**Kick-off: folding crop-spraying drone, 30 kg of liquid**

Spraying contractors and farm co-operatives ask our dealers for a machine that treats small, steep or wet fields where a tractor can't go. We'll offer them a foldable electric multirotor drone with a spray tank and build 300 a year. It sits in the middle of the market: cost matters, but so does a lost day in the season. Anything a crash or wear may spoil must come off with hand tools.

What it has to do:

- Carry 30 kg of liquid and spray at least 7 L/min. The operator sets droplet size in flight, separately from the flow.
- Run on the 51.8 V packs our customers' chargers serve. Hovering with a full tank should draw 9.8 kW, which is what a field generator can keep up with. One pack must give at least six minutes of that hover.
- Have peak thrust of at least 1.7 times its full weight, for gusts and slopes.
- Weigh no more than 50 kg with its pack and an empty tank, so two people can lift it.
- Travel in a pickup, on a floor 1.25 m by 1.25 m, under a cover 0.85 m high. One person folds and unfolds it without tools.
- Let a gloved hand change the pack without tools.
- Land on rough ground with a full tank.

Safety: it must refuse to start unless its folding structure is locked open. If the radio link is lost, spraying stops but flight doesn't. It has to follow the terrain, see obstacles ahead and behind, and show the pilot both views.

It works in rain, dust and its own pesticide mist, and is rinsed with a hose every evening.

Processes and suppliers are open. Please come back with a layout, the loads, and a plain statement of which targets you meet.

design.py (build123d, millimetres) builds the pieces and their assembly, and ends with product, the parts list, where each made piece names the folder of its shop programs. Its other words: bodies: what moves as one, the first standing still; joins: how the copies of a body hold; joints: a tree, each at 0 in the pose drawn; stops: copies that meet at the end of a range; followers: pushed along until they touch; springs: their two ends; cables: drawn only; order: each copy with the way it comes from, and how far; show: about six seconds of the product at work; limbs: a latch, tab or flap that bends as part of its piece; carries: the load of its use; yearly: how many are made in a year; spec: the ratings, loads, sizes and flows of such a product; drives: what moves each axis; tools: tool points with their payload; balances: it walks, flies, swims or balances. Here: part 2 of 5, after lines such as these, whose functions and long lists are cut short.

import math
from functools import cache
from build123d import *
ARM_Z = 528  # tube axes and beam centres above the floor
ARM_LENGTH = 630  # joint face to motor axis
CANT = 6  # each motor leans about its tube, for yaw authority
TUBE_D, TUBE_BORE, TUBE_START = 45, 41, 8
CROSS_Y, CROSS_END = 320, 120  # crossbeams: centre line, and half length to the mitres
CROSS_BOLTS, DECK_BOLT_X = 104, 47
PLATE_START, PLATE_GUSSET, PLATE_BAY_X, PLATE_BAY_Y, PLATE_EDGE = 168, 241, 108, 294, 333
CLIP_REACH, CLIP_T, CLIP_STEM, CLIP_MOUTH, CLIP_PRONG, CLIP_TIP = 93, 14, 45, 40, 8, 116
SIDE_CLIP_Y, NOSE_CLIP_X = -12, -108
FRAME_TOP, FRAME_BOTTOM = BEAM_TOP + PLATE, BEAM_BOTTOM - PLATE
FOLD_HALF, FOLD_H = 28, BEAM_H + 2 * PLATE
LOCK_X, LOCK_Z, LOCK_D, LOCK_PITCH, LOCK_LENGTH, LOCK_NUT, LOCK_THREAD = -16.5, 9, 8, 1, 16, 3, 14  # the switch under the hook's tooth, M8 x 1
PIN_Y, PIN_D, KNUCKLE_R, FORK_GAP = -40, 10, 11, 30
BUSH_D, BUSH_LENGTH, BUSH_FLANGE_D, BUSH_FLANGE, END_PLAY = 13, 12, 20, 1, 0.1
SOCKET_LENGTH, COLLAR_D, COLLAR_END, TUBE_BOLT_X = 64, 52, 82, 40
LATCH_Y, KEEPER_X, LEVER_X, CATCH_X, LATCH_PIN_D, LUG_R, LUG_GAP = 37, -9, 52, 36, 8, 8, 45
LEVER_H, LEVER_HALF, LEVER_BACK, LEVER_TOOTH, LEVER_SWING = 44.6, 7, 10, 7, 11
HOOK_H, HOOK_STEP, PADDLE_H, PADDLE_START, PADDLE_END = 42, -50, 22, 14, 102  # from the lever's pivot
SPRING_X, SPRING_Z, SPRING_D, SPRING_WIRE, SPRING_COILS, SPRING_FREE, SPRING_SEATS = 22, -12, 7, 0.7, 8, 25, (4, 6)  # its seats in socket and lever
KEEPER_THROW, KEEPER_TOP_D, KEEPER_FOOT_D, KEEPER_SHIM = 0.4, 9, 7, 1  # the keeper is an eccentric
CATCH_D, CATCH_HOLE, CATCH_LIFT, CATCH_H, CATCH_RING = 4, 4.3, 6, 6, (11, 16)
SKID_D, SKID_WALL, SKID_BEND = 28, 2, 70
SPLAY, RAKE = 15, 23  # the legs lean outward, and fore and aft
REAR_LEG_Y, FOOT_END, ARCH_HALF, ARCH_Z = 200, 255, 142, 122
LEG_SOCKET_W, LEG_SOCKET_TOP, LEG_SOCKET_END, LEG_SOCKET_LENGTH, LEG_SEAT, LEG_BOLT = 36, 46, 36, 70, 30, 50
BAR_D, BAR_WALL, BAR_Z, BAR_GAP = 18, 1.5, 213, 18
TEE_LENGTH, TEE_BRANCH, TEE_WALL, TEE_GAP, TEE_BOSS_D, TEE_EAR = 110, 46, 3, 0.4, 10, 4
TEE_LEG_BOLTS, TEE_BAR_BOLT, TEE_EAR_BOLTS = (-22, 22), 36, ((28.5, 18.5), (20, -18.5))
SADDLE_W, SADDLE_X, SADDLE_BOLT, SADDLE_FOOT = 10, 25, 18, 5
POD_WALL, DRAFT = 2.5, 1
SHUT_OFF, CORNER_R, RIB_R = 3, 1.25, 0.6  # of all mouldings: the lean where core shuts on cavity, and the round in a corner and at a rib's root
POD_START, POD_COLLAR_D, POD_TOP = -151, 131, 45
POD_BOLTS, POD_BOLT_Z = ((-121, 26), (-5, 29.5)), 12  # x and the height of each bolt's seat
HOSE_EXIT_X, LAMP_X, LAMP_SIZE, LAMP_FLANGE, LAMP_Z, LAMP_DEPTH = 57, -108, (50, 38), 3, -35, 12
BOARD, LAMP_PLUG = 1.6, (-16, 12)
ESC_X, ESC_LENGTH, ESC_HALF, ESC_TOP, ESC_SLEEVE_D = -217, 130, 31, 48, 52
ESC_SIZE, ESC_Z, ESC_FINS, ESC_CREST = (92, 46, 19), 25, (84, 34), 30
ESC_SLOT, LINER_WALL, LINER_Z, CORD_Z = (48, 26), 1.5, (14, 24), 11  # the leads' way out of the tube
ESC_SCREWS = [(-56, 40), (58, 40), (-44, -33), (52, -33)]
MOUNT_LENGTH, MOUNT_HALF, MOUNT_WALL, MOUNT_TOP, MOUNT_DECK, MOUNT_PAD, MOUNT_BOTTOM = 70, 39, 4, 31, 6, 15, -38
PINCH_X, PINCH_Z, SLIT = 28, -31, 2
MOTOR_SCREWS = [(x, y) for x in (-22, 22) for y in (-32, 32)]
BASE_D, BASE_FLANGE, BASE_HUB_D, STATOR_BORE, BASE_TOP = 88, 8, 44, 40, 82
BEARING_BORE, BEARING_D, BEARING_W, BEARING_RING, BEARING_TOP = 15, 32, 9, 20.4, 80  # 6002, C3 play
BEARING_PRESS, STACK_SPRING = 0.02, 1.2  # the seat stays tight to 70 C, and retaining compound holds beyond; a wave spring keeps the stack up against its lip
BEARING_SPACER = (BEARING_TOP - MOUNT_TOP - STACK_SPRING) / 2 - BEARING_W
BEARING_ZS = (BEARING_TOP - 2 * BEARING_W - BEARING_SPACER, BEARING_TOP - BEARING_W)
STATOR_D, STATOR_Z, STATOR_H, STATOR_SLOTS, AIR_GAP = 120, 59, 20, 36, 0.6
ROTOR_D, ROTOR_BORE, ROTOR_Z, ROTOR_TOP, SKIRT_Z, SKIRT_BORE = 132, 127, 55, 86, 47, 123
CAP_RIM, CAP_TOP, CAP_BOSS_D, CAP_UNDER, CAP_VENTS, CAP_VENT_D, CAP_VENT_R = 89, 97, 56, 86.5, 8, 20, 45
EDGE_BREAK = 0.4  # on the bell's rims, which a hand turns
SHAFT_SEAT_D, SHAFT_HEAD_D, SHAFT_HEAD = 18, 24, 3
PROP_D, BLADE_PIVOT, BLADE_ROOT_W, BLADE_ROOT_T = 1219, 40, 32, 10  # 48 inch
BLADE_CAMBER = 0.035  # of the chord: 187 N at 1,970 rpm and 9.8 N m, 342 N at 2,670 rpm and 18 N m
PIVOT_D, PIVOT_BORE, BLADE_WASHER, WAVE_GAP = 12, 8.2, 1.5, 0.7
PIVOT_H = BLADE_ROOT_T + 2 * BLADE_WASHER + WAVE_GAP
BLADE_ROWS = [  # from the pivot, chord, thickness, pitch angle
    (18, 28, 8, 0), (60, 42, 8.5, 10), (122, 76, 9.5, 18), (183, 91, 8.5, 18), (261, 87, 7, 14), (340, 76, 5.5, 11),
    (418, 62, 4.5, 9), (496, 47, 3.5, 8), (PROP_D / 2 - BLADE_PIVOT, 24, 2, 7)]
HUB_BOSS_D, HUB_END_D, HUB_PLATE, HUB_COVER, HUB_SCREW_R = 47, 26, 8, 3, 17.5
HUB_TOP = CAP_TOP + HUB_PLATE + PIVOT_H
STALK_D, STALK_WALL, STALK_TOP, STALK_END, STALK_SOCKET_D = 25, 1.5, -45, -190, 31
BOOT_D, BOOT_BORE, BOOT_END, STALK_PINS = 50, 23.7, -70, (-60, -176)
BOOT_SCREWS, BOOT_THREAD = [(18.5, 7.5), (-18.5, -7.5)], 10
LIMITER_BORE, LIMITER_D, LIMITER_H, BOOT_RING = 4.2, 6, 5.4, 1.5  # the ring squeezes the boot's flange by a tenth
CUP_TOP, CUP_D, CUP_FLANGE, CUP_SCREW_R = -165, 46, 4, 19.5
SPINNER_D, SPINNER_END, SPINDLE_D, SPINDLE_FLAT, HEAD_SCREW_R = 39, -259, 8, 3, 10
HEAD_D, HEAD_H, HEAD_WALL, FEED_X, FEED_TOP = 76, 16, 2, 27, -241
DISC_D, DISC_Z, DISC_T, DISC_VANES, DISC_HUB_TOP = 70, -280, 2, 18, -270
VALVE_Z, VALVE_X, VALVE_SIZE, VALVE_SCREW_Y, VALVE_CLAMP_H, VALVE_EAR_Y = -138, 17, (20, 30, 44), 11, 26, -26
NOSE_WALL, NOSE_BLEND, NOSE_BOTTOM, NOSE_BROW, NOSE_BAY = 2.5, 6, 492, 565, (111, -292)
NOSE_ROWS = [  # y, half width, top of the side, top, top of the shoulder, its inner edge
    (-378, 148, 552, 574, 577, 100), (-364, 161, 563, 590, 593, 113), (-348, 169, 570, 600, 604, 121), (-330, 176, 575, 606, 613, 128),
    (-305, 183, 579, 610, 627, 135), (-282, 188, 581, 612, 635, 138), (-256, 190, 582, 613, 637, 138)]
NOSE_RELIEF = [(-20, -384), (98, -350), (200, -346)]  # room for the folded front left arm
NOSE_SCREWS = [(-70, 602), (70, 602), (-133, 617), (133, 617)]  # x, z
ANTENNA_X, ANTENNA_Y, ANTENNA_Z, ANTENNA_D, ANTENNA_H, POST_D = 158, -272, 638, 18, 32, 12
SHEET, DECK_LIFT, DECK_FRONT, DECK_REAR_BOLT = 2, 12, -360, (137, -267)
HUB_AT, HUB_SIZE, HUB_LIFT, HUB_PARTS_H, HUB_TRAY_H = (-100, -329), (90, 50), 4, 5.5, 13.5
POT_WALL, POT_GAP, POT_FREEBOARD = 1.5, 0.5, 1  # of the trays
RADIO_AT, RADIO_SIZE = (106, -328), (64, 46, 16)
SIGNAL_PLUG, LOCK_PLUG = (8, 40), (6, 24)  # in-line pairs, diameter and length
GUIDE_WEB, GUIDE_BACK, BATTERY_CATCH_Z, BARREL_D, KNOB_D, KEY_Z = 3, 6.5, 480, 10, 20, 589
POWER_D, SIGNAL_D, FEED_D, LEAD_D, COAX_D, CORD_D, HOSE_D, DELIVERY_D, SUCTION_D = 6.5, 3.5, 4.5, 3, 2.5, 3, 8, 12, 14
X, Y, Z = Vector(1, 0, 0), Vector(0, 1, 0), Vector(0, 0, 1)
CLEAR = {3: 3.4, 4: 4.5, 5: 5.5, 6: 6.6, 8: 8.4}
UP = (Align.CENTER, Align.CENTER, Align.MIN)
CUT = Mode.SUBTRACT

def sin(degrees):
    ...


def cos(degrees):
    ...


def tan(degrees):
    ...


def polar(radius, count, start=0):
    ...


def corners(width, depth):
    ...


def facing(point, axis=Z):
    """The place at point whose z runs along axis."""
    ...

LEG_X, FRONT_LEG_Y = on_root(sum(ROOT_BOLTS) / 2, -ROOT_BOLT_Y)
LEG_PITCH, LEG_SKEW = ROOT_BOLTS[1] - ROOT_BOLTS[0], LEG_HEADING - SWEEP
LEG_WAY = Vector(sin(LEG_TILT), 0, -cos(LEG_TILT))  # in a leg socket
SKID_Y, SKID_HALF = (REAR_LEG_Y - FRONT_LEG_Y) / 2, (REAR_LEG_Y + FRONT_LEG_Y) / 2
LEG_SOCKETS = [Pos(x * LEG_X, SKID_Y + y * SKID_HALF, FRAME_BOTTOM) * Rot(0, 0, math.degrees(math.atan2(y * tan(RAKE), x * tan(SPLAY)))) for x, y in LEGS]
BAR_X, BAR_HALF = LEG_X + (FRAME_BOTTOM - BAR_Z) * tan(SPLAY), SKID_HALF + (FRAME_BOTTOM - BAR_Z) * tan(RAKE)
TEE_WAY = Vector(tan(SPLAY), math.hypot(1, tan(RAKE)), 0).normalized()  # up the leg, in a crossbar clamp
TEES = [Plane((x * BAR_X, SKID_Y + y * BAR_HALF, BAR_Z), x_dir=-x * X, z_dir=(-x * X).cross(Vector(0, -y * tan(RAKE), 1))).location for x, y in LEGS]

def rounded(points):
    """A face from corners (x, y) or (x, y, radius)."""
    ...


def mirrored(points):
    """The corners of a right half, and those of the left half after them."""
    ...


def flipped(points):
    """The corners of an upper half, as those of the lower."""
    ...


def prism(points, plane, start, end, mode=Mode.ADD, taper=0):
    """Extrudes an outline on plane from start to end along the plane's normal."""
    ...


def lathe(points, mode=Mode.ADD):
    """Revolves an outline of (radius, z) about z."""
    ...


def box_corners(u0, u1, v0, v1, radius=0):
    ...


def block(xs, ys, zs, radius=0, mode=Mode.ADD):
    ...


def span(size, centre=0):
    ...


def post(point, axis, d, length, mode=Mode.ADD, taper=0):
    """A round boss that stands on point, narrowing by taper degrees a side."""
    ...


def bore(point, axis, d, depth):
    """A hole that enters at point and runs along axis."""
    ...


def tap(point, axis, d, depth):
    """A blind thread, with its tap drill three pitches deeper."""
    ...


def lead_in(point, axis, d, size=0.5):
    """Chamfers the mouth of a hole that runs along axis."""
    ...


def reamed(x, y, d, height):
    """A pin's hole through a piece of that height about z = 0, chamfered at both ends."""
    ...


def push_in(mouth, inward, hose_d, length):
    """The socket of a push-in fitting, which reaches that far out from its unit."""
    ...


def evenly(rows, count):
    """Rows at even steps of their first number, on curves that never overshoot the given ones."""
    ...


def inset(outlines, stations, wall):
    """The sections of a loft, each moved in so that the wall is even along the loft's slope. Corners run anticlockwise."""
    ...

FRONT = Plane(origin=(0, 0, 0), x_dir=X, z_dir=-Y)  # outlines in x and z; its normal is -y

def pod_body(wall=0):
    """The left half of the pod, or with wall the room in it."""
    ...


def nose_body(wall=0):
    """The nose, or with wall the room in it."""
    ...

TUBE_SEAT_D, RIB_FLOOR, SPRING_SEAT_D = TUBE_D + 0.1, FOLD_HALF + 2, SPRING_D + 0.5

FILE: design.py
def make_lock_switch():
    """With its nut, which seats on z = 0. It is set to answer only while the hook lies home on the keeper, within the catch's play."""
    with BuildPart() as part:
        with BuildSketch():
            RegularPolygon(6.5, 6, major_radius=False)
        extrude(amount=LOCK_NUT)
        post((0, 0, 0), -Z, LOCK_D, LOCK_LENGTH - LOCK_NUT)
    return part.part


def inline_plug(d, length, line_d):
    """A mated pair about its middle, along z."""
    with BuildPart() as part:
        Cylinder(d / 2, length)
        chamfer(part.edges().filter_by(GeomType.CIRCLE), 0.6)
        lathe(box_corners(d / 2 - 0.5, d, *span(1.5)), CUT)
        Hole(line_d / 2)
    return part.part


def make_signal_plug():
    return inline_plug(*SIGNAL_PLUG, SIGNAL_D)


def make_coax_plug():
    return inline_plug(*LOCK_PLUG, COAX_D)


def make_lock_plug():
    """It passes the core of the switch's thread."""
    return inline_plug(*LOCK_PLUG, COAX_D)


def make_sensor_plug():
    return inline_plug(*SIGNAL_PLUG, LEAD_D)


PIN_HEAD_D, PIN_HEAD, PIN_FLATS, PIN_SHANK, PIN_THREAD, PIN_RELIEF = 16, 4, 13, FOLD_H - 0.4, 12.4, (6.2, 2.5)


def make_hinge_pin():
    """Stands on its head's underside, like a screw. Its nut draws it tight on the fork."""
    head, shank, end = PIN_HEAD_D / 2, PIN_D / 2 - 0.02, -PIN_SHANK - PIN_THREAD
    neck, relief = PIN_RELIEF[0] / 2, -PIN_SHANK - PIN_RELIEF[1]
    with BuildPart() as part:
        lathe([(0, PIN_HEAD), (head - 0.5, PIN_HEAD), (head, PIN_HEAD - 0.5), (head, 0), (shank, 0), (shank, 0.5 - PIN_SHANK), (shank - 0.5, -PIN_SHANK), (neck, -PIN_SHANK),
               (neck, relief), (4, relief), (4, end + 1), (3, end), (0, end)])
        for side in (-1, 1):
            block((side * PIN_FLATS / 2, side * PIN_HEAD_D), span(20), (0, PIN_HEAD), mode=CUT)
    return part.part


KEEPER_HEAD_D, KEEPER_FLATS, KEEPER_RELIEF = 13, 10, (3.9, 2)
KEEPER_TOP, KEEPER_NECK, KEEPER_FOOT, KEEPER_END = FOLD_H / 2 + 0.2, LUG_GAP / 2 + 0.2, 0.6 - FOLD_H / 2, -FOLD_H / 2 - 9
KEEPER_SEAT = KEEPER_SHIM - LUG_GAP / 2
KEEPER_LOWER = [(1.9, KEEPER_END), (2.5, KEEPER_END + 0.6), (2.5, KEEPER_FOOT), (KEEPER_FOOT_D / 2 - 0.02, KEEPER_FOOT), (KEEPER_FOOT_D / 2 - 0.02, KEEPER_SEAT)]
KEEPER_UPPER = [(KEEPER_HEAD_D / 2 - 0.5, KEEPER_TOP + PIN_HEAD), (KEEPER_HEAD_D / 2, KEEPER_TOP + PIN_HEAD - 0.5), (KEEPER_HEAD_D / 2, KEEPER_TOP), (KEEPER_TOP_D / 2 - 0.02, KEEPER_TOP),
                (KEEPER_TOP_D / 2 - 0.02, KEEPER_NECK)]


def make_keeper_pin():
    """Turning it takes the play out of the latch, by its throw either way."""
    with BuildPart() as part:
        lathe([(0, KEEPER_END), *KEEPER_LOWER, (0, KEEPER_SEAT)])
        post((0, KEEPER_THROW, KEEPER_SEAT), Z, LATCH_PIN_D, KEEPER_NECK - KEEPER_SEAT)
        lathe([(0, KEEPER_TOP + PIN_HEAD), *KEEPER_UPPER, (0, KEEPER_NECK)])
        lathe(box_corners(KEEPER_RELIEF[0] / 2, KEEPER_FOOT_D, KEEPER_FOOT - KEEPER_RELIEF[1], KEEPER_FOOT), CUT)
        for side in (-1, 1):
            block((side * KEEPER_FLATS / 2, side * KEEPER_HEAD_D), span(20), (KEEPER_TOP, KEEPER_TOP + PIN_HEAD), mode=CUT)
    return part.part


SHOULDER_LENGTH, SHOULDER_THREAD, SHOULDER_RELIEF = 60, 11, (4.6, 1.5)


def make_lever_pin():
    """The latch lever's pivot, hardened like the keeper. Its nut stops against the shoulder and doesn't pinch the lugs."""
    shoulder, neck, relief = LATCH_PIN_D / 2 - 0.02, SHOULDER_RELIEF[0] / 2, -SHOULDER_LENGTH - SHOULDER_RELIEF[1]
    with BuildPart() as part:
        lathe(shank(6, SHOULDER_LENGTH + SHOULDER_THREAD)[:-1] + [(3, relief), (neck, relief), (neck, -SHOULDER_LENGTH), (shoulder - 0.3, -SHOULDER_LENGTH), (shoulder, 0.3 - SHOULDER_LENGTH),
                                                                  (shoulder, 0), (6.5, 0), (6.5, 5), (6, 5.5), (0, 5.5)])
        for side in (-1, 1):
            block((side * KEEPER_FLATS / 2, side * KEEPER_HEAD_D), span(20), (0, 5.5), mode=CUT)
    return part.part


BUSH_OUTSIDE = [(BUSH_D / 2 - 0.3, -BUSH_LENGTH), (BUSH_D / 2 + 0.02, 0.6 - BUSH_LENGTH), (BUSH_D / 2 + 0.02, 0), (BUSH_FLANGE_D / 2, 0), (BUSH_FLANGE_D / 2, BUSH_FLANGE)]


def make_hinge_bush():
    """Flange on z = 0, the pressed end below."""
    with BuildPart() as part:
        lathe([(PIN_D / 2, -BUSH_LENGTH), *BUSH_OUTSIDE, (PIN_D / 2, BUSH_FLANGE)])
        lead_in((0, 0, BUSH_FLANGE), -Z, PIN_D)
    return part.part


LEVER_REACH, LEVER_BORE = LEVER_X - KEEPER_X, LATCH_PIN_D + 0.1
LEVER_HEEL = (LATCH_Y - FOLD_HALF - LEVER_HALF * cos(LEVER_SWING)) / sin(LEVER_SWING)  # meets the socket when the hook is clear
LEVER_STEPS = [((-2 * LEVER_REACH, HOOK_STEP), HOOK_H), ((PADDLE_START, 2 * PADDLE_END), PADDLE_H)]  # from x to x, and the height there
SPRING_FLOOR, SPRING_LENGTH = FOLD_HALF - SPRING_SEATS[0], LATCH_Y - LEVER_HALF - FOLD_HALF + sum(SPRING_SEATS)


def lever_outline():
    flank, knee = -LEVER_REACH - LATCH_PIN_D / 2, PADDLE_END - 20
    paddle = [(LEVER_HEEL, -LEVER_HALF), (PADDLE_START + 10, 1, 12), (knee, 4, 20), (PADDLE_END, 14, 2), (PADDLE_END - 2, 18.5, 2), (knee - 1.5, 9, 16), (PADDLE_START, LEVER_HALF + 0.5)]
    return rounded([*paddle, (0, LEVER_HALF + 0.5), (-28, LEVER_HALF, 4), (-31, LEVER_BACK + 2, 1.5), (-36, LEVER_BACK + 2, 1.5), (-38, LEVER_BACK - 0.5, 4), (flank - LEVER_TOOTH, LEVER_BACK, 7),
                    (flank - LEVER_TOOTH, -5.5, 2), (flank - 0.4, -5.5, 1.5), (flank, -1.5), (flank, 0), (flank + LATCH_PIN_D, 0), (flank + LATCH_PIN_D + 2, -LEVER_HALF, 2)])


def make_latch_lever():
    """About its pivot. The hook's flank rises toward the keeper and draws the joint faces together.
    Once the catch is lifted, a thumb presses the paddle toward the tube with about 20 N to open it, and a finger behind its tip draws it shut.
    The catch's pin rides on the open lever's top, and drops into its hole by itself as the hook comes home."""
    with BuildPart() as part:
        extrude(lever_outline(), LEVER_H / 2, both=True)
        for xs, height in LEVER_STEPS:
            for end in (-1, 1):
                block(xs, span(60), (end * height / 2, end * LEVER_H), mode=CUT)
        with Locations((-LEVER_REACH, 0, 0)):
            Hole(LATCH_PIN_D / 2)
        reamed(0, 0, LEVER_BORE, LEVER_H)
        bore((CATCH_X - LEVER_X, 0, LEVER_H / 2), -Z, CATCH_HOLE, CATCH_LIFT + 2)
        lead_in((CATCH_X - LEVER_X, 0, LEVER_H / 2), -Z, CATCH_HOLE)
        bore((SPRING_X - LEVER_X, -LEVER_HALF, SPRING_Z), Y, SPRING_SEAT_D, SPRING_SEATS[1])
    return part.part


def make_latch_spring():
    """Keeps an open lever open with 7.5 N, so that its hook passes the keeper."""
    return ring(SPRING_D - 2 * SPRING_WIRE, SPRING_D, SPRING_LENGTH)


def plunger_body(barrel):
    """Index plunger M8 with a spring inside; it seats on z = 0, and its hexagon stands on a barrel of that length."""
    with BuildPart() as part:
        with BuildSketch(Plane.XY.offset(barrel)):
            RegularPolygon(5, 6, major_radius=False)
        extrude(amount=CATCH_H)
        if barrel:
            post((0, 0, 0), Z, BARREL_D, barrel)
        post((0, 0, 0), -Z, 8, 6)
        Hole(CATCH_D / 2 + 0.02)
        bore((0, 0, -2.5), Z, 6, CATCH_LIFT + 1)
    return part.part


def plunger_pin(top):
    post((0, 0, top), -Z, CATCH_D, top + (FOLD_H - LEVER_H) / 2 + CATCH_LIFT - 1)
    post((0, 0, -2.5), Z, 5.8, 1)


def make_catch_body():
    return plunger_body(0)


def make_catch_pin():
    inside, outside = CATCH_RING
    with BuildPart() as part:
        plunger_pin(CATCH_H)
        post((0, 0, CATCH_H), Z, 8, 2)
        with BuildSketch(Plane.XZ):
            with Locations((0, CATCH_H + 0.5 + outside / 2)):
                Circle(outside / 2)
                Circle(inside / 2, mode=CUT)
        extrude(amount=1.25, both=True)
    return part.part


# ================================================================ landing gear
LEG_MOUTH, LEG_BORE, LEG_THREAD = LEG_WAY * LEG_SOCKET_LENGTH, SKID_D + 0.1, 14
LEG_SIDE = [(-LEG_SOCKET_TOP / 2, 0), *((LEG_MOUTH.X - k * LEG_WAY.Z, LEG_MOUTH.Z + k * LEG_WAY.X, 2) for k in span(LEG_SOCKET_END)), (LEG_SOCKET_TOP / 2, 0)]
LEG_TAPS = corners(LEG_PITCH * cos(LEG_SKEW), LEG_PITCH * sin(LEG_SKEW))  # a pair for either hand


def make_leg_socket():
    """Hangs from the bottom plate; the leg leans toward +x."""
    with BuildPart() as part:
        prism(LEG_SIDE, FRONT, *span(LEG_SOCKET_W))
        bore(LEG_MOUTH, -LEG_WAY, LEG_BORE, LEG_SOCKET_LENGTH - LEG_SEAT)
        lead_in(LEG_MOUTH, -LEG_WAY, LEG_BORE, 1)
        bore(LEG_WAY * LEG_BOLT - Y * LEG_SOCKET_W / 2, Y, CLEAR[5], LEG_SOCKET_W)
        for x, y in LEG_TAPS:
            tap((x, y, 0), -Z, 5, LEG_THREAD)
    return part.part


def skid_point(y, z):
    """A point in the plane of the left skid."""
    return Vector(LEG_X + (FRAME_BOTTOM - z) * tan(SPLAY), y, z)


def skid_corners():
    top, foot = FRAME_BOTTOM + LEG_SEAT * LEG_WAY.Z, SKID_D / 2
    half = [(SKID_HALF + (FRAME_BOTTOM - z) * tan(RAKE), z) for z in (top, foot)] + [(FOOT_END, foot), (ARCH_HALF, ARCH_Z)]
    return [skid_point(y, z) for y, z in mirrored(half)]


def skid_holes():
    """Cross holes of the left skid, as middle and direction: one in each socket, two in each crossbar clamp."""
    spots = [(socket * Pos(LEG_WAY * LEG_BOLT), Y) for socket in LEG_SOCKETS[:2]] + [(tee * Pos(TEE_WAY * along), Z) for tee in TEES[:2] for along in TEE_LEG_BOLTS]
    return [(place.position - Y * SKID_Y, (place * Pos(way)).position - place.position) for place, way in spots]


def make_skid():
    with BuildPart() as part:
        with BuildLine() as path:
            FilletPolyline(*skid_corners(), radius=SKID_BEND)
        with BuildSketch(Plane(path.wire() @ 0, z_dir=path.wire() % 0)):
            Circle(SKID_D / 2)
            Circle(SKID_D / 2 - SKID_WALL, mode=CUT)
        sweep(path=path.wire())
        for middle, way in skid_holes():
            bore(middle - way * SKID_D, way, CLEAR[5] if middle.Z > 2 * BAR_Z else CLEAR[4], 2 * SKID_D)
    return part.part


def make_crossbar():
    with BuildPart() as part:
        with BuildSketch(Plane.YZ):
            Circle(BAR_D / 2)
            Circle(BAR_D / 2 - BAR_WALL, mode=CUT)
        extrude(amount=BAR_X - BAR_GAP, both=True)
        with GridLocations(2 * (BAR_X - TEE_BAR_BOLT), 0, 2, 1):
            Hole(CLEAR[4] / 2)
    return part.part


TEE_SEAT, TEE_BAR_SEAT = (d / 2 + TEE_WALL + 0.5 for d in (SKID_D, BAR_D))  # heights of the faces under the bolts


def make_bar_clamp_a():
    """Half of a tee that clamps a crossbar (along x) to a leg; the other half is its mirror image."""
    leg, bar = SKID_D / 2 + TEE_WALL, BAR_D / 2 + TEE_WALL
    along = Plane((0, 0, 0), x_dir=TEE_WAY, z_dir=Z)
    with BuildPart() as part:
        half = TEE_LENGTH / 2
        revolve(along * rounded([(-half, 0), (half, 0), (half, leg - 2.4), (half - 2, leg), (2 - half, leg), (-half, leg - 2.4)]), Axis((0, 0, 0), TEE_WAY))
        revolve(rounded([(0, 0), (TEE_BRANCH, 0), (TEE_BRANCH, bar - 2.4), (TEE_BRANCH - 2, bar), (0, bar)]), Axis.X)
        prism([(0, -half + 14), (14, -half + 14, 4), (TEE_BRANCH - 6, -bar, 3), (TEE_BRANCH - 2, bar, 3), (26, half - 18, 4), (6, half - 18)], Plane.XY, 0, TEE_EAR, taper=3)
        for spot in TEE_LEG_BOLTS:
            post(TEE_WAY * spot, Z, TEE_BOSS_D + 2, TEE_SEAT, taper=3)
        post((TEE_BAR_BOLT, 0, 0), Z, TEE_BOSS_D, TEE_BAR_SEAT, taper=3)
        split(bisect_by=Plane.XY.offset(TEE_GAP))
        bore(TEE_WAY * -TEE_LENGTH, TEE_WAY, SKID_D, 2 * TEE_LENGTH)
        bore((0, 0, 0), X, BAR_D, TEE_BRANCH)
        for spot in [TEE_WAY * spot for spot in TEE_LEG_BOLTS] + [Vector(spot) for spot in (*TEE_EAR_BOLTS, (TEE_BAR_BOLT, 0))]:
            bore(spot, Z, CLEAR[4], TEE_SEAT)
    return part.part


def make_bar_clamp_b():
    return mirror(make_bar_clamp_a(), Plane.XY)


def make_radar_saddle():
    """Draws the terrain radar up against the rear crossbar, which runs along x."""
    foot, crown, end = 0.5 - BAR_D / 2, BAR_D / 2 + 4, SADDLE_BOLT + 6
    with BuildPart() as part:
        prism(mirrored([(BAR_D / 2, foot), (end, foot), (end, foot + SADDLE_FOOT, 1), (crown, foot + SADDLE_FOOT, 1), (crown, crown, crown - 1)])[1:-1] + [(-BAR_D / 2, foot), (-BAR_D / 2, 0), (BAR_D / 2, 0), (BAR_D / 2, foot)],
              Plane.YZ, *span(SADDLE_W))
        bore((-SADDLE_W / 2, 0, 0), X, BAR_D, SADDLE_W)
        for y in (-SADDLE_BOLT, SADDLE_BOLT):
            bore((0, y, foot), Z, CLEAR[4], SADDLE_FOOT)
    return part.part


# ================================================================ arm and pod
def arm_tube(spin):
    """In the pod's frame. The jig-drilled holes for the socket's screws set the motor's cant."""
    with BuildPart() as part:
        with BuildSketch(Plane.YZ.offset(TUBE_START - ARM_LENGTH)):
            Circle(TUBE_D / 2)
            Circle(TUBE_BORE / 2, mode=CUT)
        extrude(amount=ARM_LENGTH - TUBE_START + MOUNT_LENGTH / 2)
        upright = Vector(0, sin(spin * CANT), cos(spin * CANT))
        bore(Vector(TUBE_BOLT_X - ARM_LENGTH, 0, 0) - upright * TUBE_D, upright, 5.1, 2 * TUBE_D)
        for x, _ in POD_BOLTS:
            bore((x, -TUBE_D, POD_BOLT_Z), Y, 4.1, 2 * TUBE_D)
        block(span(ESC_SLOT[0], ESC_X), span(ESC_SLOT[1]), (0, TUBE_D), 10, CUT)
        bore((ESC_X, 0, 0), -Z, 6, TUBE_D)
    return part.part


def make_cw_tube():
    return arm_tube(-1)


def make_ccw_tube():
    return arm_tube(1)


def make_slot_liner():
    """Bonded into the tube's slot, it keeps the leads off the carbon."""
    length, width = (size - 0.2 for size in ESC_SLOT)
    with BuildPart() as part:
        block(span(length), span(width), LINER_Z, 9.9)
        block(span(length - 2 * LINER_WALL), span(width - 2 * LINER_WALL), LINER_Z, 9.9 - LINER_WALL, CUT)
        fillet(part.edges().filter_by(Plane.XY), 0.6)
        prism(box_corners(*span(8), CORD_Z - 4, LINER_Z[0] + 4, 2), Plane.YZ, 0.3 - length / 2, 3.3 - length / 2)
        bore((-length / 2, 0, CORD_Z), X, CORD_D + 0.4, 4)
    return part.part


MOUNT_SIDE = TUBE_D / 2 + MOUNT_WALL


@cache
def mount_section():
    """The extrusion's section, as (y, z): a deck for the motor over a ring."""
    under = MOUNT_TOP - MOUNT_DECK
    with BuildSketch() as section:
        add(rounded(mirrored([(MOUNT_PAD, MOUNT_BOTTOM, 1), (MOUNT_PAD, -22.5, 3), (MOUNT_SIDE, -11, 22), (MOUNT_SIDE, under, 1), (MOUNT_HALF, under, 1), (MOUNT_HALF, MOUNT_TOP, 1)])))
        Circle(TUBE_D / 2, mode=CUT)
    return section.face()


def make_motor_mount():
    with BuildPart() as part:
        extrude(Plane.YZ * mount_section(), MOUNT_LENGTH / 2, both=True)
        block(span(MOUNT_LENGTH), span(SLIT), (MOUNT_BOTTOM, 0), mode=CUT)
        for x, y in MOTOR_SCREWS:
            bore((x, y, MOUNT_TOP), -Z, CLEAR[5], MOUNT_DECK)
        for x in (-PINCH_X, PINCH_X):
            bore((x, MOUNT_PAD, PINCH_Z), -Y, CLEAR[5], MOUNT_PAD)
            bore((x, 0, PINCH_Z), -Y, 5, MOUNT_PAD)
        for x, y in BOOT_SCREWS:
            tap((x, y, MOUNT_BOTTOM), Z, 4, BOOT_THREAD)
        bore((POD_BOLTS[1][0], -MOUNT_SIDE, POD_BOLT_Z), Y, CLEAR[4], 2 * MOUNT_SIDE)
    return part.part


POD_BOSS_D, POD_POCKET_D = 13, 9
POD_NEST, POD_NEST_FLATS = 3, 7.2  # the floor of each pocket holds an M4 nut


@cache
def pod_room():
    """What the core forms in the left shell: its room with the openings, less bosses and ribs."""
    with BuildPart() as bosses:
        (neck, _), (middle, _) = POD_BOLTS
        post((neck, 12, POD_BOLT_Z), Y, POD_BOSS_D, 40, taper=-DRAFT)
        bore((POD_START, 0, 0), X, TUBE_D + 0.04, -POD_START)
        post((middle, MOUNT_SIDE, POD_BOLT_Z), Y, POD_BOSS_D, 60, taper=-DRAFT)
    with BuildPart() as room:
        add(pod_body(POD_WALL))
        add(bosses.part, mode=CUT)
        fillet(room.edges(Select.NEW), CORNER_R)
        for x in span(LAMP_SIZE[0] - 8, LAMP_X):
            prism(box_corners(x - 1, x + 1, LAMP_Z + 2 + BOARD + 0.1, LAMP_Z + 9), FRONT, -LAMP_SIZE[1] / 2 + 1, -36, CUT, taper=-0.5)
        for d, x in ((BOOT_D + 1, 0), (20, HOSE_EXIT_X - 2)):
            post((x, 0, -52), Z, d, 20)
        split(bisect_by=Plane((0, 0, -50), z_dir=(0, -sin(SHUT_OFF), cos(SHUT_OFF))))
        prism(box_corners(*span(LAMP_SIZE[0] + 1.8, LAMP_X), -52, LAMP_Z + 2), FRONT, 0, -LAMP_SIZE[1] / 2 - 0.3, taper=SHUT_OFF)
        split(bisect_by=Plane.XZ, keep=Keep.BOTTOM)
    return room.part


@cache
def pod_blank():
    """The left shell before it is hollowed, with the bolt pockets that the cavity forms."""
    with BuildPart() as part:
        add(pod_body())
        for x, seat in POD_BOLTS:
            post((x, seat + POD_NEST, POD_BOLT_Z), Y, POD_POCKET_D, 50, CUT, taper=-DRAFT)
            with BuildSketch(Plane(facing((x, seat, POD_BOLT_Z), Y))):
                RegularPolygon(POD_NEST_FLATS / 2, 6, major_radius=False)
            extrude(amount=POD_NEST, taper=-DRAFT, mode=CUT)
            bore((x, 5, POD_BOLT_Z), Y, CLEAR[4], seat)
    return part.part


@cache
def make_left_pod_shell():
    with BuildPart() as part:
        add(pod_blank())
        add(pod_room(), mode=CUT)
    return part.part


def make_right_pod_shell():
    return mirror(make_left_pod_shell(), Plane.XZ)


def make_lamp_lens():
    """The flange lies on z = 0, inside the pod."""
    with BuildPart() as part:
        width, depth = LAMP_SIZE
        prism(box_corners(*span(width + 2 * LAMP_FLANGE), *span(depth + 2 * LAMP_FLANGE), 3), Plane.XY, 0, 2)
        prism(box_corners(*span(width), *span(depth), 5), Plane.XY, 0, -LAMP_DEPTH, taper=12)
        fillet(part.edges(Select.LAST).group_by(Axis.Z)[-1], 1)
        fillet(part.edges().group_by(Axis.Z)[0], 2.5)
        prism(box_corners(*span(width - 4), *span(depth - 4), 4), Plane.XY, 2, 2 - LAMP_DEPTH, CUT, taper=10)
        fillet(part.edges(Select.LAST).group_by(Axis.Z)[0], 1)
        lathe([(0, -LAMP_DEPTH), (8, -LAMP_DEPTH), (4, -LAMP_DEPTH - 1.8, 8), (0, -LAMP_DEPTH - 1.8)])  # spreads the light
    return part.part


def make_lamp_board():
    with BuildPart() as part:
        block(span(LAMP_SIZE[0] + 2 * LAMP_FLANGE), span(LAMP_SIZE[1] + 2 * LAMP_FLANGE), (0, BOARD), 3)
    return part.part


ESC_OUTLINE = [(-ESC_LENGTH / 2, -3, 3), (ESC_LENGTH / 2, -3, 3), (ESC_LENGTH / 2, ESC_TOP - 2, 5), (-ESC_LENGTH / 2 + 5, ESC_TOP - 1, 8), (-ESC_LENGTH / 2, 28, 8)]
ESC_SEAT, ESC_GRIP = 4, 14  # how far the screw bosses are left solid in the left and in the right half


@cache
def sleeve_room(solid, hole):
    """What the core forms in the left half of the controller's housing, about its middle; the screw holes have that depth and size."""
    with BuildSketch() as outline:
        add(rounded([(x, z, max(radius, 2)) for x, z, radius in inset([ESC_OUTLINE] * 2, [0, 1], POD_WALL)[0]]))
        for x, z in ESC_SCREWS[:2]:
            add(rounded(box_corners(*span(23, x + math.copysign(6, x)), z - 5.5, z + 16, 5)), mode=CUT)
            ends = outline.vertices(Select.LAST).sort_by(Axis.X, reverse=x > 0)[0], outline.vertices(Select.LAST).sort_by(Axis.Y)[-1]
            fillet(ends, 2)
    with BuildPart() as room:
        extrude(-(FRONT * outline.face()), ESC_HALF - POD_WALL, taper=DRAFT)
        fillet(room.faces().sort_by(Axis.Y)[-1].edges(), CORNER_R)
        for x in (-36, 36):
            prism(box_corners(x - 0.9, x + 0.9, -3, ESC_Z - 0.2, 0.5), FRONT, 0, -ESC_HALF, CUT, taper=-0.5)
            fillet([edge for edge in room.edges(Select.NEW) if edge.center().Y > 1], RIB_R)
        post((-ESC_LENGTH, 0, 0), X, TUBE_D, 2 * ESC_LENGTH)
        prism(box_corners(ESC_LENGTH / 2 - 6, ESC_LENGTH / 2 + 6, 9, 32.4), FRONT, 0, -25, taper=SHUT_OFF)  # leads to the pod
        prism(box_corners(*span(ESC_FINS[0] + 2.2), ESC_TOP - 8, ESC_TOP + 8), FRONT, 0, -ESC_FINS[1] / 2 - 0.2, taper=SHUT_OFF)
        post((0, 0, -TUBE_D), Z, 6, TUBE_D)
        for x, z in ESC_SCREWS:
            post((x, 0, z), Y, hole, solid, taper=0.7)
        split(bisect_by=Plane.XZ, keep=Keep.BOTTOM)
    return room.part

@cache
def sleeve_blank(solid):
    """The left half before it is hollowed; its screw bosses have that depth."""
    radius, half = ESC_SLEEVE_D / 2, ESC_LENGTH / 2
    with BuildPart() as part:
        prism(ESC_OUTLINE, FRONT, 0, -ESC_HALF, taper=DRAFT)
        fillet(part.faces().sort_by(Axis.Y)[-1].edges(), 2)
        revolve(rounded([(2 - half, 0), (half - 2, 0), (half - 2, radius - 4), (half - 3, radius), (3 - half, radius), (2 - half, radius - 4)]), Axis.X)
        for x, z in ESC_SCREWS[2:]:
            prism([(x - 6, z - 5.5, 4), (x + 6, z - 5.5, 4), (x + 7, z + 12), (x - 7, z + 12)], FRONT, 0, -ESC_SEAT, taper=2)
            post((x, 0, z), Y, 8, solid, taper=DRAFT)
        lathe([(0, -20), (7, -20), (6, -radius - 5), (0, -radius - 5)])
        split(bisect_by=Plane.XZ.offset(-TEE_GAP / 2), keep=Keep.BOTTOM)
        roots = part.edges().filter_by_position(Axis.Z, -radius - 0.5, 1 - radius).filter_by(lambda edge: edge.center().Y > 1)  # of the lugs
        fillet([*roots, part.edges().sort_by_distance((0, radius, ESC_OUTLINE[0][1]))[0]], CORNER_R)
        for x, z in ESC_SCREWS[:2]:
            post((x, solid, z), Y, 7.2, ESC_HALF, CUT, taper=-DRAFT)
        prism(box_corners(*span(ESC_CREST), 0, ESC_TOP - 5, 2), FRONT, 1 - ESC_HALF, -ESC_HALF - 0.8, taper=20)  # band under the crest
        for x in (-28, 30):
            prism(box_corners(*span(22, x), -8, 7, 1.5), FRONT, -ESC_HALF - 1, 1.2 - ESC_HALF, CUT, taper=5)  # grip recesses
    return part.part


SLEEVE_LEFT, SLEEVE_RIGHT = (ESC_SEAT, 3.9), (ESC_GRIP, 3)


def sleeve_half(solid, hole):
    with BuildPart() as part:
        add(sleeve_blank(solid))
        add(sleeve_room(solid, hole), mode=CUT)
    return part.part


def make_left_sleeve():
    return sleeve_half(*SLEEVE_LEFT)


def make_right_sleeve():
    return mirror(sleeve_half(*SLEEVE_RIGHT), Plane.XZ)


def make_controller():
    """Potted; its fins stand in the housing's window, in the propeller's wash."""
    length, width, height = ESC_SIZE
    with BuildPart() as part:
        block(span(length), span(width), (0, height - 0.6), 3)
        with GridLocations(0, 4, 1, 9):
            Box(ESC_FINS[0], 2, ESC_TOP - ESC_Z, align=UP)
            Box(ESC_CREST, 2, height + 9, align=UP)
    return part.part


def make_rod_antenna():
    with BuildPart() as part:
        lathe([(0, 8), (3, 8), (3, 0), (4.5, 0), (4, -10), (3, -14), (3, -40), (4, -48), (4, -90, 3), (0, -90)])
    return part.part


# ================================================================ motor and propeller (drawn at their heights in the pod)
BASE_LIP_D, SPACER_D, BASE_SEAT = 28, BEARING_D - 0.1, STATOR_BORE / 2 - 0.02
BASE_OUTSIDE = [(BASE_SEAT - 0.5, BASE_TOP), (BASE_SEAT, BASE_TOP - 0.5), (BASE_SEAT, STATOR_Z), (BASE_HUB_D / 2, STATOR_Z), (BASE_HUB_D / 2, MOUNT_TOP + BASE_FLANGE, 2),
                (BASE_D / 2, MOUNT_TOP + BASE_FLANGE)]
BASE_BORE = (BEARING_D - BEARING_PRESS) / 2
BASE_INSIDE = [(BASE_BORE + 0.5, MOUNT_TOP), (BASE_BORE, MOUNT_TOP + 0.5), (BASE_BORE, BEARING_TOP), (BASE_LIP_D / 2, BEARING_TOP), (BASE_LIP_D / 2, BASE_TOP)]


def make_motor_base():
    """Both bearing seats are one bore."""
    with BuildPart() as part:
        lathe([*BASE_INSIDE, *BASE_OUTSIDE, (BASE_D / 2, MOUNT_TOP)])
        for x, y in MOTOR_SCREWS:
            bore((x, y, MOUNT_TOP), Z, 5, BASE_FLANGE)
    return part.part


def make_bearing_spacer():
    with BuildPart() as part:
        lathe(box_corners(BASE_LIP_D / 2, SPACER_D / 2, 0, BEARING_SPACER))
    return part.part


INNER_SPACER = (BEARING_BORE + 0.1, 19)


def make_inner_spacer():
    """As long as the outer one, so that the shaft's screw clamps the inner rings without loading the balls."""
    return ring(*INNER_SPACER, BEARING_SPACER)


def make_bearing_outer():
    with BuildPart() as part:
        lathe(box_corners(BEARING_RING / 2 + 0.1, BEARING_D / 2, 0, BEARING_W))
        chamfer(part.edges().filter_by(GeomType.CIRCLE).group_by(SortBy.RADIUS)[-1], 0.3)
    return part.part


def make_bearing_inner():
    with BuildPart() as part:
        lathe(box_corners(BEARING_BORE / 2, BEARING_RING / 2, 0, BEARING_W))
    return part.part


def make_stator():
    """Laminated stack with its varnished coils."""
    with BuildPart() as part:
        with BuildSketch(Plane.XY.offset(STATOR_Z)):
            Circle(STATOR_D / 2)
            Circle(STATOR_BORE / 2, mode=CUT)
            with PolarLocations(STATOR_D / 2, STATOR_SLOTS):
                Rectangle(8, 2.5, mode=CUT)
            with PolarLocations(31, 6):
                Circle(7, mode=CUT)
        extrude(amount=STATOR_H)
        lathe(box_corners(43, 56, STATOR_Z - 4, STATOR_Z + STATOR_H + 4, 3))
    return part.part


def make_magnet_ring():
    """Steel back ring with 42 magnets."""
    with BuildPart() as part:
        lathe(box_corners(ROTOR_BORE / 2, ROTOR_D / 2, ROTOR_Z, ROTOR_TOP))
        lathe(box_corners(STATOR_D / 2 + AIR_GAP, ROTOR_BORE / 2, STATOR_Z, STATOR_Z + STATOR_H))
        with Locations((0, 0, STATOR_Z)), PolarLocations(ROTOR_BORE / 2 - 2.5, 42):
            Box(4, 1.2, STATOR_H, align=UP, mode=CUT)
    return part.part


CAP_SPIGOT, CAP_RECESS, CAP_FOOT, CAP_R = ROTOR_BORE / 2 - 0.04, ROTOR_BORE / 2 - 3, ROTOR_TOP - 6, ROTOR_D / 2 + 0.5  # bonded into the magnet ring
CAP_EDGE = [(CAP_SPIGOT - 0.4, CAP_FOOT), (CAP_SPIGOT, CAP_FOOT + 0.5), (CAP_SPIGOT, ROTOR_TOP), (CAP_R - EDGE_BREAK, ROTOR_TOP), (CAP_R, ROTOR_TOP + EDGE_BREAK)]
CAP_CROWN = [(CAP_BOSS_D / 2, CAP_TOP), (CAP_BOSS_D / 2 + 6, CAP_TOP - 3), (CAP_R - EDGE_BREAK, CAP_RIM), (CAP_R, CAP_RIM - EDGE_BREAK)]
CAP_VENT_SPOTS, HUB_SCREWS = polar(CAP_VENT_R, CAP_VENTS, 180 / CAP_VENTS), polar(HUB_SCREW_R, 4, 45)


def make_rotor_cap():
    with BuildPart() as part:
        lathe([(SHAFT_SEAT_D / 2, CAP_UNDER), (CAP_RECESS, CAP_UNDER), (CAP_RECESS, CAP_FOOT), *CAP_EDGE, *reversed(CAP_CROWN), (SHAFT_SEAT_D / 2, CAP_TOP)])
        lead_in((0, 0, CAP_TOP), -Z, SHAFT_SEAT_D)
        for spots, d in ((CAP_VENT_SPOTS, CAP_VENT_D), (HUB_SCREWS, 4)):
            with Locations(*((x, y, CAP_TOP) for x, y in spots)):
                Hole(d / 2)
    return part.part


SKIRT_TOP = ROTOR_Z + 3.5
SKIRT_OUTSIDE = [(CAP_SPIGOT - 0.4, SKIRT_TOP), (CAP_SPIGOT, SKIRT_TOP - 0.5), (CAP_SPIGOT, ROTOR_Z), (CAP_R - EDGE_BREAK, ROTOR_Z), (CAP_R, ROTOR_Z - EDGE_BREAK)]
SKIRT_RIM = [(CAP_R - EDGE_BREAK, SKIRT_Z), (CAP_R, SKIRT_Z + EDGE_BREAK)]
SKIRT_MOUTH = [(SKIRT_BORE / 2 + EDGE_BREAK, SKIRT_Z), (SKIRT_BORE / 2, SKIRT_Z + EDGE_BREAK)]


def make_rotor_skirt():
    """Keeps the open end of the magnet ring round, and spray off the coils."""
    with BuildPart() as part:
        lathe([(SKIRT_BORE / 2, SKIRT_TOP), *SKIRT_OUTSIDE, *reversed(SKIRT_RIM), *SKIRT_MOUTH])
    return part.part


SHAFT_END, SHAFT_THREAD = BEARING_ZS[0] + 0.2, 13
SHAFT_JOURNAL, SHAFT_SEAT, SHAFT_PILOT = BEARING_BORE / 2 + 0.005, SHAFT_SEAT_D / 2 + 0.02, SHAFT_HEAD_D / 2 - 0.03
SHAFT_UPPER = [(SHAFT_SEAT - 0.3, BEARING_TOP), (SHAFT_SEAT, BEARING_TOP + 1), (SHAFT_SEAT, CAP_TOP), (SHAFT_PILOT, CAP_TOP)]


def make_rotor_shaft():
    """Pressed into the cap."""
    top = CAP_TOP + SHAFT_HEAD
    with BuildPart() as part:
        lathe([(0, SHAFT_END), (SHAFT_JOURNAL - 0.5, SHAFT_END), (SHAFT_JOURNAL, SHAFT_END + 0.5), (SHAFT_JOURNAL, BEARING_TOP), *SHAFT_UPPER, (SHAFT_PILOT, top - 0.5),
               (SHAFT_PILOT - 0.5, top), (0, top)])
        tap((0, 0, SHAFT_END), Z, 6, SHAFT_THREAD)
    return part.part


def hub_outline():
    with BuildSketch() as outline:
        Circle(HUB_BOSS_D / 2 + 2)
        SlotCenterToCenter(2 * BLADE_PIVOT, HUB_END_D)
        fillet(outline.vertices().filter_by(lambda v: HUB_END_D / 4 < abs(v.Y) and abs(v.X) < BLADE_PIVOT - 1), 12)
    return outline.sketch


HUB_BORE, HUB_PILOT = 20, SHAFT_HEAD + 0.2


def make_propeller_hub():
    """Its boss stops the folding blades."""
    with BuildPart() as part:
        extrude(Plane.XY.offset(CAP_TOP) * hub_outline(), HUB_PLATE)
        post((0, 0, CAP_TOP), Z, HUB_BOSS_D, HUB_TOP - CAP_TOP)
        with Locations((0, 0, HUB_TOP)):
            Hole(HUB_BORE / 2)
            with PolarLocations(HUB_SCREW_R, 4, 45):
                Hole(CLEAR[4] / 2)
            with PolarLocations(BLADE_PIVOT, 2):
                Hole(4)
        bore((0, 0, CAP_TOP), Z, SHAFT_HEAD_D, HUB_PILOT)
        lead_in((0, 0, CAP_TOP), Z, SHAFT_HEAD_D)
    return part.part


def make_pivot_sleeve():
    """The blade's bolt clamps it between hub and cover."""
    return ring(PIVOT_BORE, PIVOT_D, PIVOT_H)


def make_hub_cover():
    with BuildPart() as part:
        extrude(hub_outline(), HUB_COVER)
        with PolarLocations(HUB_SCREW_R, 4, 45):
            Hole(CLEAR[4] / 2)
        with PolarLocations(BLADE_PIVOT, 2):
            Hole(CLEAR[8] / 2)
    return part.part


def blade_section(x, chord, thick, pitch):
    """A cambered aerofoil; the leading edge is on +y."""
    top = [(0.42, 0), (0.38, 0.28), (0.22, 0.52), (0, 0.52), (-0.3, 0.3), (-0.58, 0.03)]
    under = [(-0.58, -0.03), (-0.3, -0.2), (0, -0.42), (0.22, -0.48), (0.38, -0.3)]
    section = [(u * chord, v * thick + 4 * BLADE_CAMBER * chord * (0.42 - u) * (0.58 + u)) for u, v in top + under]
    points = [Vector(x, u * cos(pitch) - v * sin(pitch), u * sin(pitch) + v * cos(pitch)) for u, v in section]
    skin = Edge.make_spline(points[6:] + points[:6], parameters=list(range(11)))
    return Face(Wire([skin, Edge.make_line(points[5], points[6])]))


@cache
def make_ccw_blade():
    """About its pivot."""
    with BuildPart() as part:
        prism(box_corners(-BLADE_ROOT_W / 2, 30, *span(BLADE_ROOT_W))[1:3] + [(-BLADE_ROOT_W / 2, y, BLADE_ROOT_W / 2 - 0.5) for y in span(-BLADE_ROOT_W)], Plane.XY, *span(BLADE_ROOT_T))
        loft([blade_section(*row) for row in evenly(BLADE_ROWS, 14)])
        Hole(PIVOT_D / 2 + 0.05)
    return part.part


def make_cw_blade():
    return mirror(make_ccw_blade(), Plane.XZ)


# ================================================================ atomizer (drawn at its heights in the pod)
def make_stalk_boot():
    """Flexible root, which holds no liquid: the stalk gives when it brushes the crop."""
    with BuildPart() as part:
        lathe([(8, MOUNT_BOTTOM), (BOOT_D / 2, MOUNT_BOTTOM), (BOOT_D / 2 - 0.3, STALK_TOP + 1), (STALK_SOCKET_D / 2, STALK_TOP + 1), (STALK_SOCKET_D / 2 - 0.2, BOOT_END + 4),
               (STALK_SOCKET_D / 2 - 0.2, BOOT_END, 1),
               (BOOT_BORE / 2 + 0.25, BOOT_END), (BOOT_BORE / 2, STALK_TOP), (8.2, STALK_TOP)])
        for x, y in BOOT_SCREWS:
            bore((x, y, MOUNT_BOTTOM), -Z, LIMITER_D + 0.2, 8)
        bore((0, -STALK_SOCKET_D, STALK_PINS[0]), Y, CLEAR[3], 2 * STALK_SOCKET_D)
    return part.part


def make_boot_sleeve():
    return ring(LIMITER_BORE, LIMITER_D, LIMITER_H)


def make_boot_ring():
    with BuildPart() as part:
        lathe(box_corners(STALK_SOCKET_D / 2 + 0.3, BOOT_D / 2 - 0.3, 0, BOOT_RING))
        with Locations(*BOOT_SCREWS):
            Hole(CLEAR[4] / 2)
    return part.part


def make_stalk():
    with BuildPart() as part:
        lathe(box_corners(STALK_D / 2 - STALK_WALL, STALK_D / 2, STALK_END, STALK_TOP))
        for z in STALK_PINS:
            bore((0, -STALK_D, z), Y, CLEAR[3], 2 * STALK_D)
    return part.part


CUP_BOTTOM = STALK_END - CUP_FLANGE
CUP_SCREWS, HEAD_SCREWS = polar(CUP_SCREW_R, 3, 60), polar(HEAD_SCREW_R, 3, 60)


def make_stalk_cup():
    """Carries the atomizer's motor on the end of the stalk, which stands on three pads, clear of the round in the corner."""
    outside, floor = STALK_SOCKET_D / 2, STALK_END - CORNER_R
    with BuildPart() as part:
        lathe([(8, CUP_BOTTOM), (CUP_D / 2, CUP_BOTTOM), (CUP_D / 2 - 0.1, STALK_END), (outside, STALK_END, CORNER_R), (outside - 0.3, CUP_TOP), (STALK_D / 2 + 0.4, CUP_TOP),
               (STALK_D / 2 + 0.14, floor, CORNER_R), (8.1, floor)])
        for angle in (0, 120, 240):
            rib = Plane((0, 0, 0), x_dir=(cos(angle), sin(angle), 0), z_dir=Z)
            loft([rib.offset(z) * rounded(box_corners(outside - 1.5, reach, -half, half)) for z, reach, half in ((STALK_END, CUP_D / 2 - 1, 1.3), (CUP_TOP - 1, outside + 0.5, 0.9))])
            fillet(part.edges(Select.NEW).sort_by(SortBy.LENGTH)[-2:], RIB_R)
            prism(box_corners(STALK_D / 2 - STALK_WALL - 1, outside - 1.5, *span(5)), rib, floor, STALK_END, taper=5)
        for x, y in CUP_SCREWS:
            bore((x, y, CUP_BOTTOM), Z, CLEAR[3], CUP_FLANGE)
        bore((0, -STALK_SOCKET_D, STALK_PINS[1]), Y, CLEAR[3], 2 * STALK_SOCKET_D)
    return part.part


SPINDLE_END, SPINNER_ROTOR = DISC_Z + 3.2, span(24, CUP_BOTTOM - 23)


def make_spinner_case():
    """Sealed brushless motor with its two bearings and shaft seal."""
    radius, waist = SPINNER_D / 2, CUP_BOTTOM - 30
    with BuildPart() as part:
        lathe([(0, CUP_BOTTOM), (CUP_D / 2, CUP_BOTTOM), (CUP_D / 2, CUP_BOTTOM - 5), (radius, CUP_BOTTOM - 5), (radius, waist), (radius - 1, waist - 1),
               (radius - 1, SPINNER_END + 12), (15, SPINNER_END + 9), (15, SPINNER_END), (0, SPINNER_END)])
        for z in (CUP_BOTTOM - 12, SPINNER_END + 20):
            lathe(box_corners(radius - 1.6, radius, z, z + 0.8), CUT)  # seams of its caps
        for x, y in polar(radius, 4, 45):
            bore((x, y, waist + 7), (-x, -y, 0), 4, 1.2)  # sunk screws
        block((-radius - 8, -radius + 2), span(14), (waist + 1, CUP_BOTTOM - 8), 2)
        bore((0, 0, SPINNER_END), Z, SPINDLE_D + 0.06, SPINNER_ROTOR[0] - SPINNER_END)
        lathe(box_corners(0, 13, *SPINNER_ROTOR), CUT)
        for x, y in CUP_SCREWS:
            bore((x, y, CUP_BOTTOM), -Z, 3, 5)
        for x, y in HEAD_SCREWS:
            bore((x, y, SPINNER_END), Z, 3, 8)
    return part.part


def make_spinner_shaft():
    low, high = SPINNER_ROTOR[0] + 0.05, SPINNER_ROTOR[1] - 0.05
    with BuildPart() as part:
        lathe([(0, high), (12.9, high), (12.9, low), (SPINDLE_D / 2, low), (SPINDLE_D / 2, SPINDLE_END), (0, SPINDLE_END)])
        block((SPINDLE_FLAT, SPINDLE_D), span(SPINDLE_D), (SPINDLE_END, DISC_HUB_TOP), mode=CUT)
        bore((0, 0, SPINDLE_END), Z, 3, 8)
    return part.part


JET_Z, JET_SLOPE, FEED_BORE, FEED_TAIL = SPINNER_END - 8, 30, 4, (6.5, 10)
JET_FACE = Plane((FEED_X - 1, 0, JET_Z), z_dir=(cos(SHUT_OFF), 0, sin(SHUT_OFF)))  # the spout's flat, in which the bore opens


def feed_bore():
    """The nipple's bore; its slanted floor turns the jet toward the disc's hub."""
    with BuildPart() as part:
        post((FEED_X, 0, FEED_TOP), -Z, FEED_BORE, FEED_TOP - JET_Z + 3, taper=0.5)
        split(bisect_by=Plane((FEED_X, 0, JET_Z), z_dir=(-sin(JET_SLOPE), 0, cos(JET_SLOPE))))
    return part.part


def make_spray_head():
    """Shroud over the disc, with the nipple that feeds it."""
    radius, rim, ceiling = HEAD_D / 2, SPINNER_END - HEAD_H, SPINNER_END - HEAD_WALL
    with BuildPart() as spout:
        post((FEED_X, 0, ceiling), -Z, 7, ceiling - JET_Z + 3, taper=DRAFT)
        split(bisect_by=JET_FACE)
    with BuildPart() as part:
        lathe([(5, SPINNER_END), (radius - 1, SPINNER_END, 7), (radius, rim), (radius - HEAD_WALL, rim), (radius - 1 - HEAD_WALL, ceiling, 5), (5, ceiling)])
        add(spout.part)
        post((FEED_X, 0, SPINNER_END - 1), Z, 8.5, FEED_TOP - FEED_TAIL[1] - SPINNER_END + 1, taper=DRAFT)
        post((FEED_X, 0, FEED_TOP - FEED_TAIL[1]), Z, *FEED_TAIL, taper=0.6)
        add(feed_bore(), mode=CUT)
        for x, y in HEAD_SCREWS:
            bore((x, y, SPINNER_END), -Z, CLEAR[3], HEAD_WALL)
    return part.part


def make_spray_disc():
    """Its vanes throw the liquid off the rim."""
    top = DISC_Z + DISC_T
    with BuildPart() as part:
        lathe([(1.7, DISC_Z), (DISC_D / 2 - 1.5, DISC_Z), (DISC_D / 2, top), (6.3, top), (6.1, DISC_HUB_TOP), (1.7, DISC_HUB_TOP)])
        with BuildSketch(Plane.XY.offset(top)):
            with PolarLocations(DISC_D / 2 - 10, DISC_VANES):
                Rectangle(17, 1.2)
        extrude(amount=2, taper=2)
        with BuildSketch(Plane.XY.offset(SPINDLE_END - 0.2)):
            Circle(SPINDLE_D / 2 + 0.03)
            with Locations((SPINDLE_FLAT + 0.03 + SPINDLE_D / 2, 0)):
                Rectangle(SPINDLE_D, SPINDLE_D, mode=CUT)
        extrude(amount=10, mode=CUT)
    return part.part


LEAD_PLUG = (7, 28)
LEAD_RUNS = [(Vector(HOSE_EXIT_X, -5.6, -56), Vector(33, -14, -98)), (Vector(-14, 18, -120), Vector(-66, 0, CUP_BOTTOM - 16))]  # where the valve's and the motor's lead hang free


def make_lead_plug():
    """About its middle."""
    d, length = LEAD_PLUG
    with BuildPart() as part:
        half = [(COAX_D / 2, length / 2), (d / 2 - 1.2, length / 2), (d / 2 - 0.5, length / 2 - 6), (d / 2 - 0.5, 4), (d / 2, 4)]
        lathe(half + flipped(half))
    return part.part


VALVE_EAR, VALVE_THREAD, VALVE_SOCKET = 5, 6, 8


@cache
def valve_clamp_section():
    ring = STALK_SOCKET_D / 2
    with BuildSketch() as section:
        Circle(ring)
        add(rounded(box_corners(0, VALVE_X, *span(VALVE_SIZE[1]), 1)))
        add(rounded(box_corners(-VALVE_EAR, VALVE_EAR, VALVE_EAR_Y - 8, 0, 1)))
        Circle(STALK_D / 2, mode=CUT)
    return section.face()


def make_valve_clamp():
    with BuildPart() as part:
        extrude(valve_clamp_section(), VALVE_CLAMP_H / 2, both=True)
        block(span(SLIT), (2 * VALVE_EAR_Y, 0), span(VALVE_CLAMP_H), mode=CUT)
        bore((0, VALVE_EAR_Y, 0), -X, CLEAR[4], VALVE_EAR)
        bore((0, VALVE_EAR_Y, 0), X, 4, VALVE_EAR)
        for y in (-VALVE_SCREW_Y, VALVE_SCREW_Y):
            tap((VALVE_X, y, 0), -X, 3, VALVE_THREAD)
    return part.part


def make_valve():
    depth, width, height = VALVE_SIZE
    with BuildPart() as part:
        block((VALVE_X, VALVE_X + depth), span(width), span(height), 2)
        for end in (-1, 1):
            push_in((FEED_X, 0, end * (height / 2 + VALVE_SOCKET)), -end * Z, HOSE_D, VALVE_SOCKET)
        with Locations((FEED_X, 0, 0)):
            Hole(2)
        for y in (-VALVE_SCREW_Y, VALVE_SCREW_Y):
            bore((VALVE_X, y, 0), X, CLEAR[3], depth)
    return part.part


# ================================================================ nose (drawn in place)
NOSE_BACK = NOSE_ROWS[-1][0]
BULKHEADS = (NOSE_BAY[1] - SHEET, NOSE_BACK - SHEET)  # front faces of the deck's middle and shoulder flanges


@cache
def nose_room():
    """What the core forms: the room, the bays for battery and hinges, the antenna slots, less the screw bosses."""
    with BuildPart() as room:
        add(nose_body(NOSE_WALL))
        for x, z in NOSE_SCREWS:
            y = BULKHEADS[abs(x) > NOSE_BAY[0]]
            prism([(x - 2.7, z - 2.7, 2.4), (x + 2.7, z - 2.7, 2.4), (x + 2.7, z + 30), (x - 2.7, z + 30)], FRONT, -y, 362, CUT, taper=-0.6)
            fillet([edge for edge in room.edges(Select.NEW) if edge.center().Y < y - 1], RIB_R)
            post((x, y, z), -Y, 6, 10, CUT, taper=-0.6)
            post((x, y, z), -Y, 2.4, 11)
        behind = -NOSE_BACK - 2
        for u0, u1, v0, v1, y in ((*span(2 * NOSE_BAY[0] - 3), 480, 660, NOSE_BAY[1]), (-220, 220, 480, NOSE_BROW - 1, -PLATE_EDGE - 7),
                                  (-220, -130, 480, NOSE_BROW - 1.5, NOSE_ROWS[0][0] + 4), (144, 220, 480, NOSE_BROW - 0.5, NOSE_RELIEF[1][1] - 2),
                                  *((*span(POST_D + 1, x), 620, 650, ANTENNA_Y - POST_D / 2 - 1) for x in (-ANTENNA_X, ANTENNA_X))):
            prism(box_corners(u0, u1, v0, v1), FRONT, -y, behind, taper=-SHUT_OFF)
    return room.part


@cache
def nose_blank():
    """The cover before it is hollowed, with the slot that passes over the arm clip."""
    with BuildPart() as part:
        add(nose_body())
        prism(box_corners(*span(CLIP_T + 2, NOSE_CLIP_X), *span(TUBE_D + 2 * CLIP_PRONG + 2, ARM_Z), 2), FRONT, -NOSE_ROWS[0][0] - 6, -NOSE_ROWS[0][0], CUT, taper=-DRAFT)
    return part.part


@cache
def make_nose_cover():
    with BuildPart() as part:
        add(nose_blank())
        add(nose_room(), mode=CUT)
    return part.part


def folded_up(y, xs, outline, z):
    """A flange that rises from the rear edge of a sheet whose underside is at z; its outer face is at y, its inner radius one thickness."""
    with BuildSketch(Plane.YZ.offset(xs[0])) as bend:
        with Locations((y - 2 * SHEET, z + 2 * SHEET)):
            Circle(2 * SHEET)
            Circle(SHEET, mode=CUT)
            Rectangle(2 * SHEET, 2 * SHEET, align=(Align.MIN, Align.MAX), mode=Mode.INTERSECT)
    extrude(bend.sketch, xs[1] - xs[0], dir=X)
    prism([(xs[0], z + 2 * SHEET), (xs[1], z + 2 * SHEET), *outline], FRONT, -y, SHEET - y)


HUB_ROOM, HUB_TRAY = ([size + 2 * wall for size in HUB_SIZE] for wall in (POT_GAP, POT_GAP + POT_WALL))
HUB_EARS = [(side * (HUB_TRAY[0] / 2 + 2.5), -side * 17) for side in (1, -1)]
HUB_SPOTS = [(HUB_AT[0] + x, HUB_AT[1] + y) for x, y in HUB_EARS]
RADIO_SPOTS = [(RADIO_AT[0] + k * 24, RADIO_AT[1] + k * 15) for k in (-1, 1)]
DECK_SPOTS = mirrored([(DECK_BOLT_X, -CROSS_Y), DECK_REAR_BOLT])
DECK_MIDDLE, DECK_WING = 100, (NOSE_BAY[0] + 3, 172)
DECK_SPACER_D, ANTENNA_STUD = 10, 8
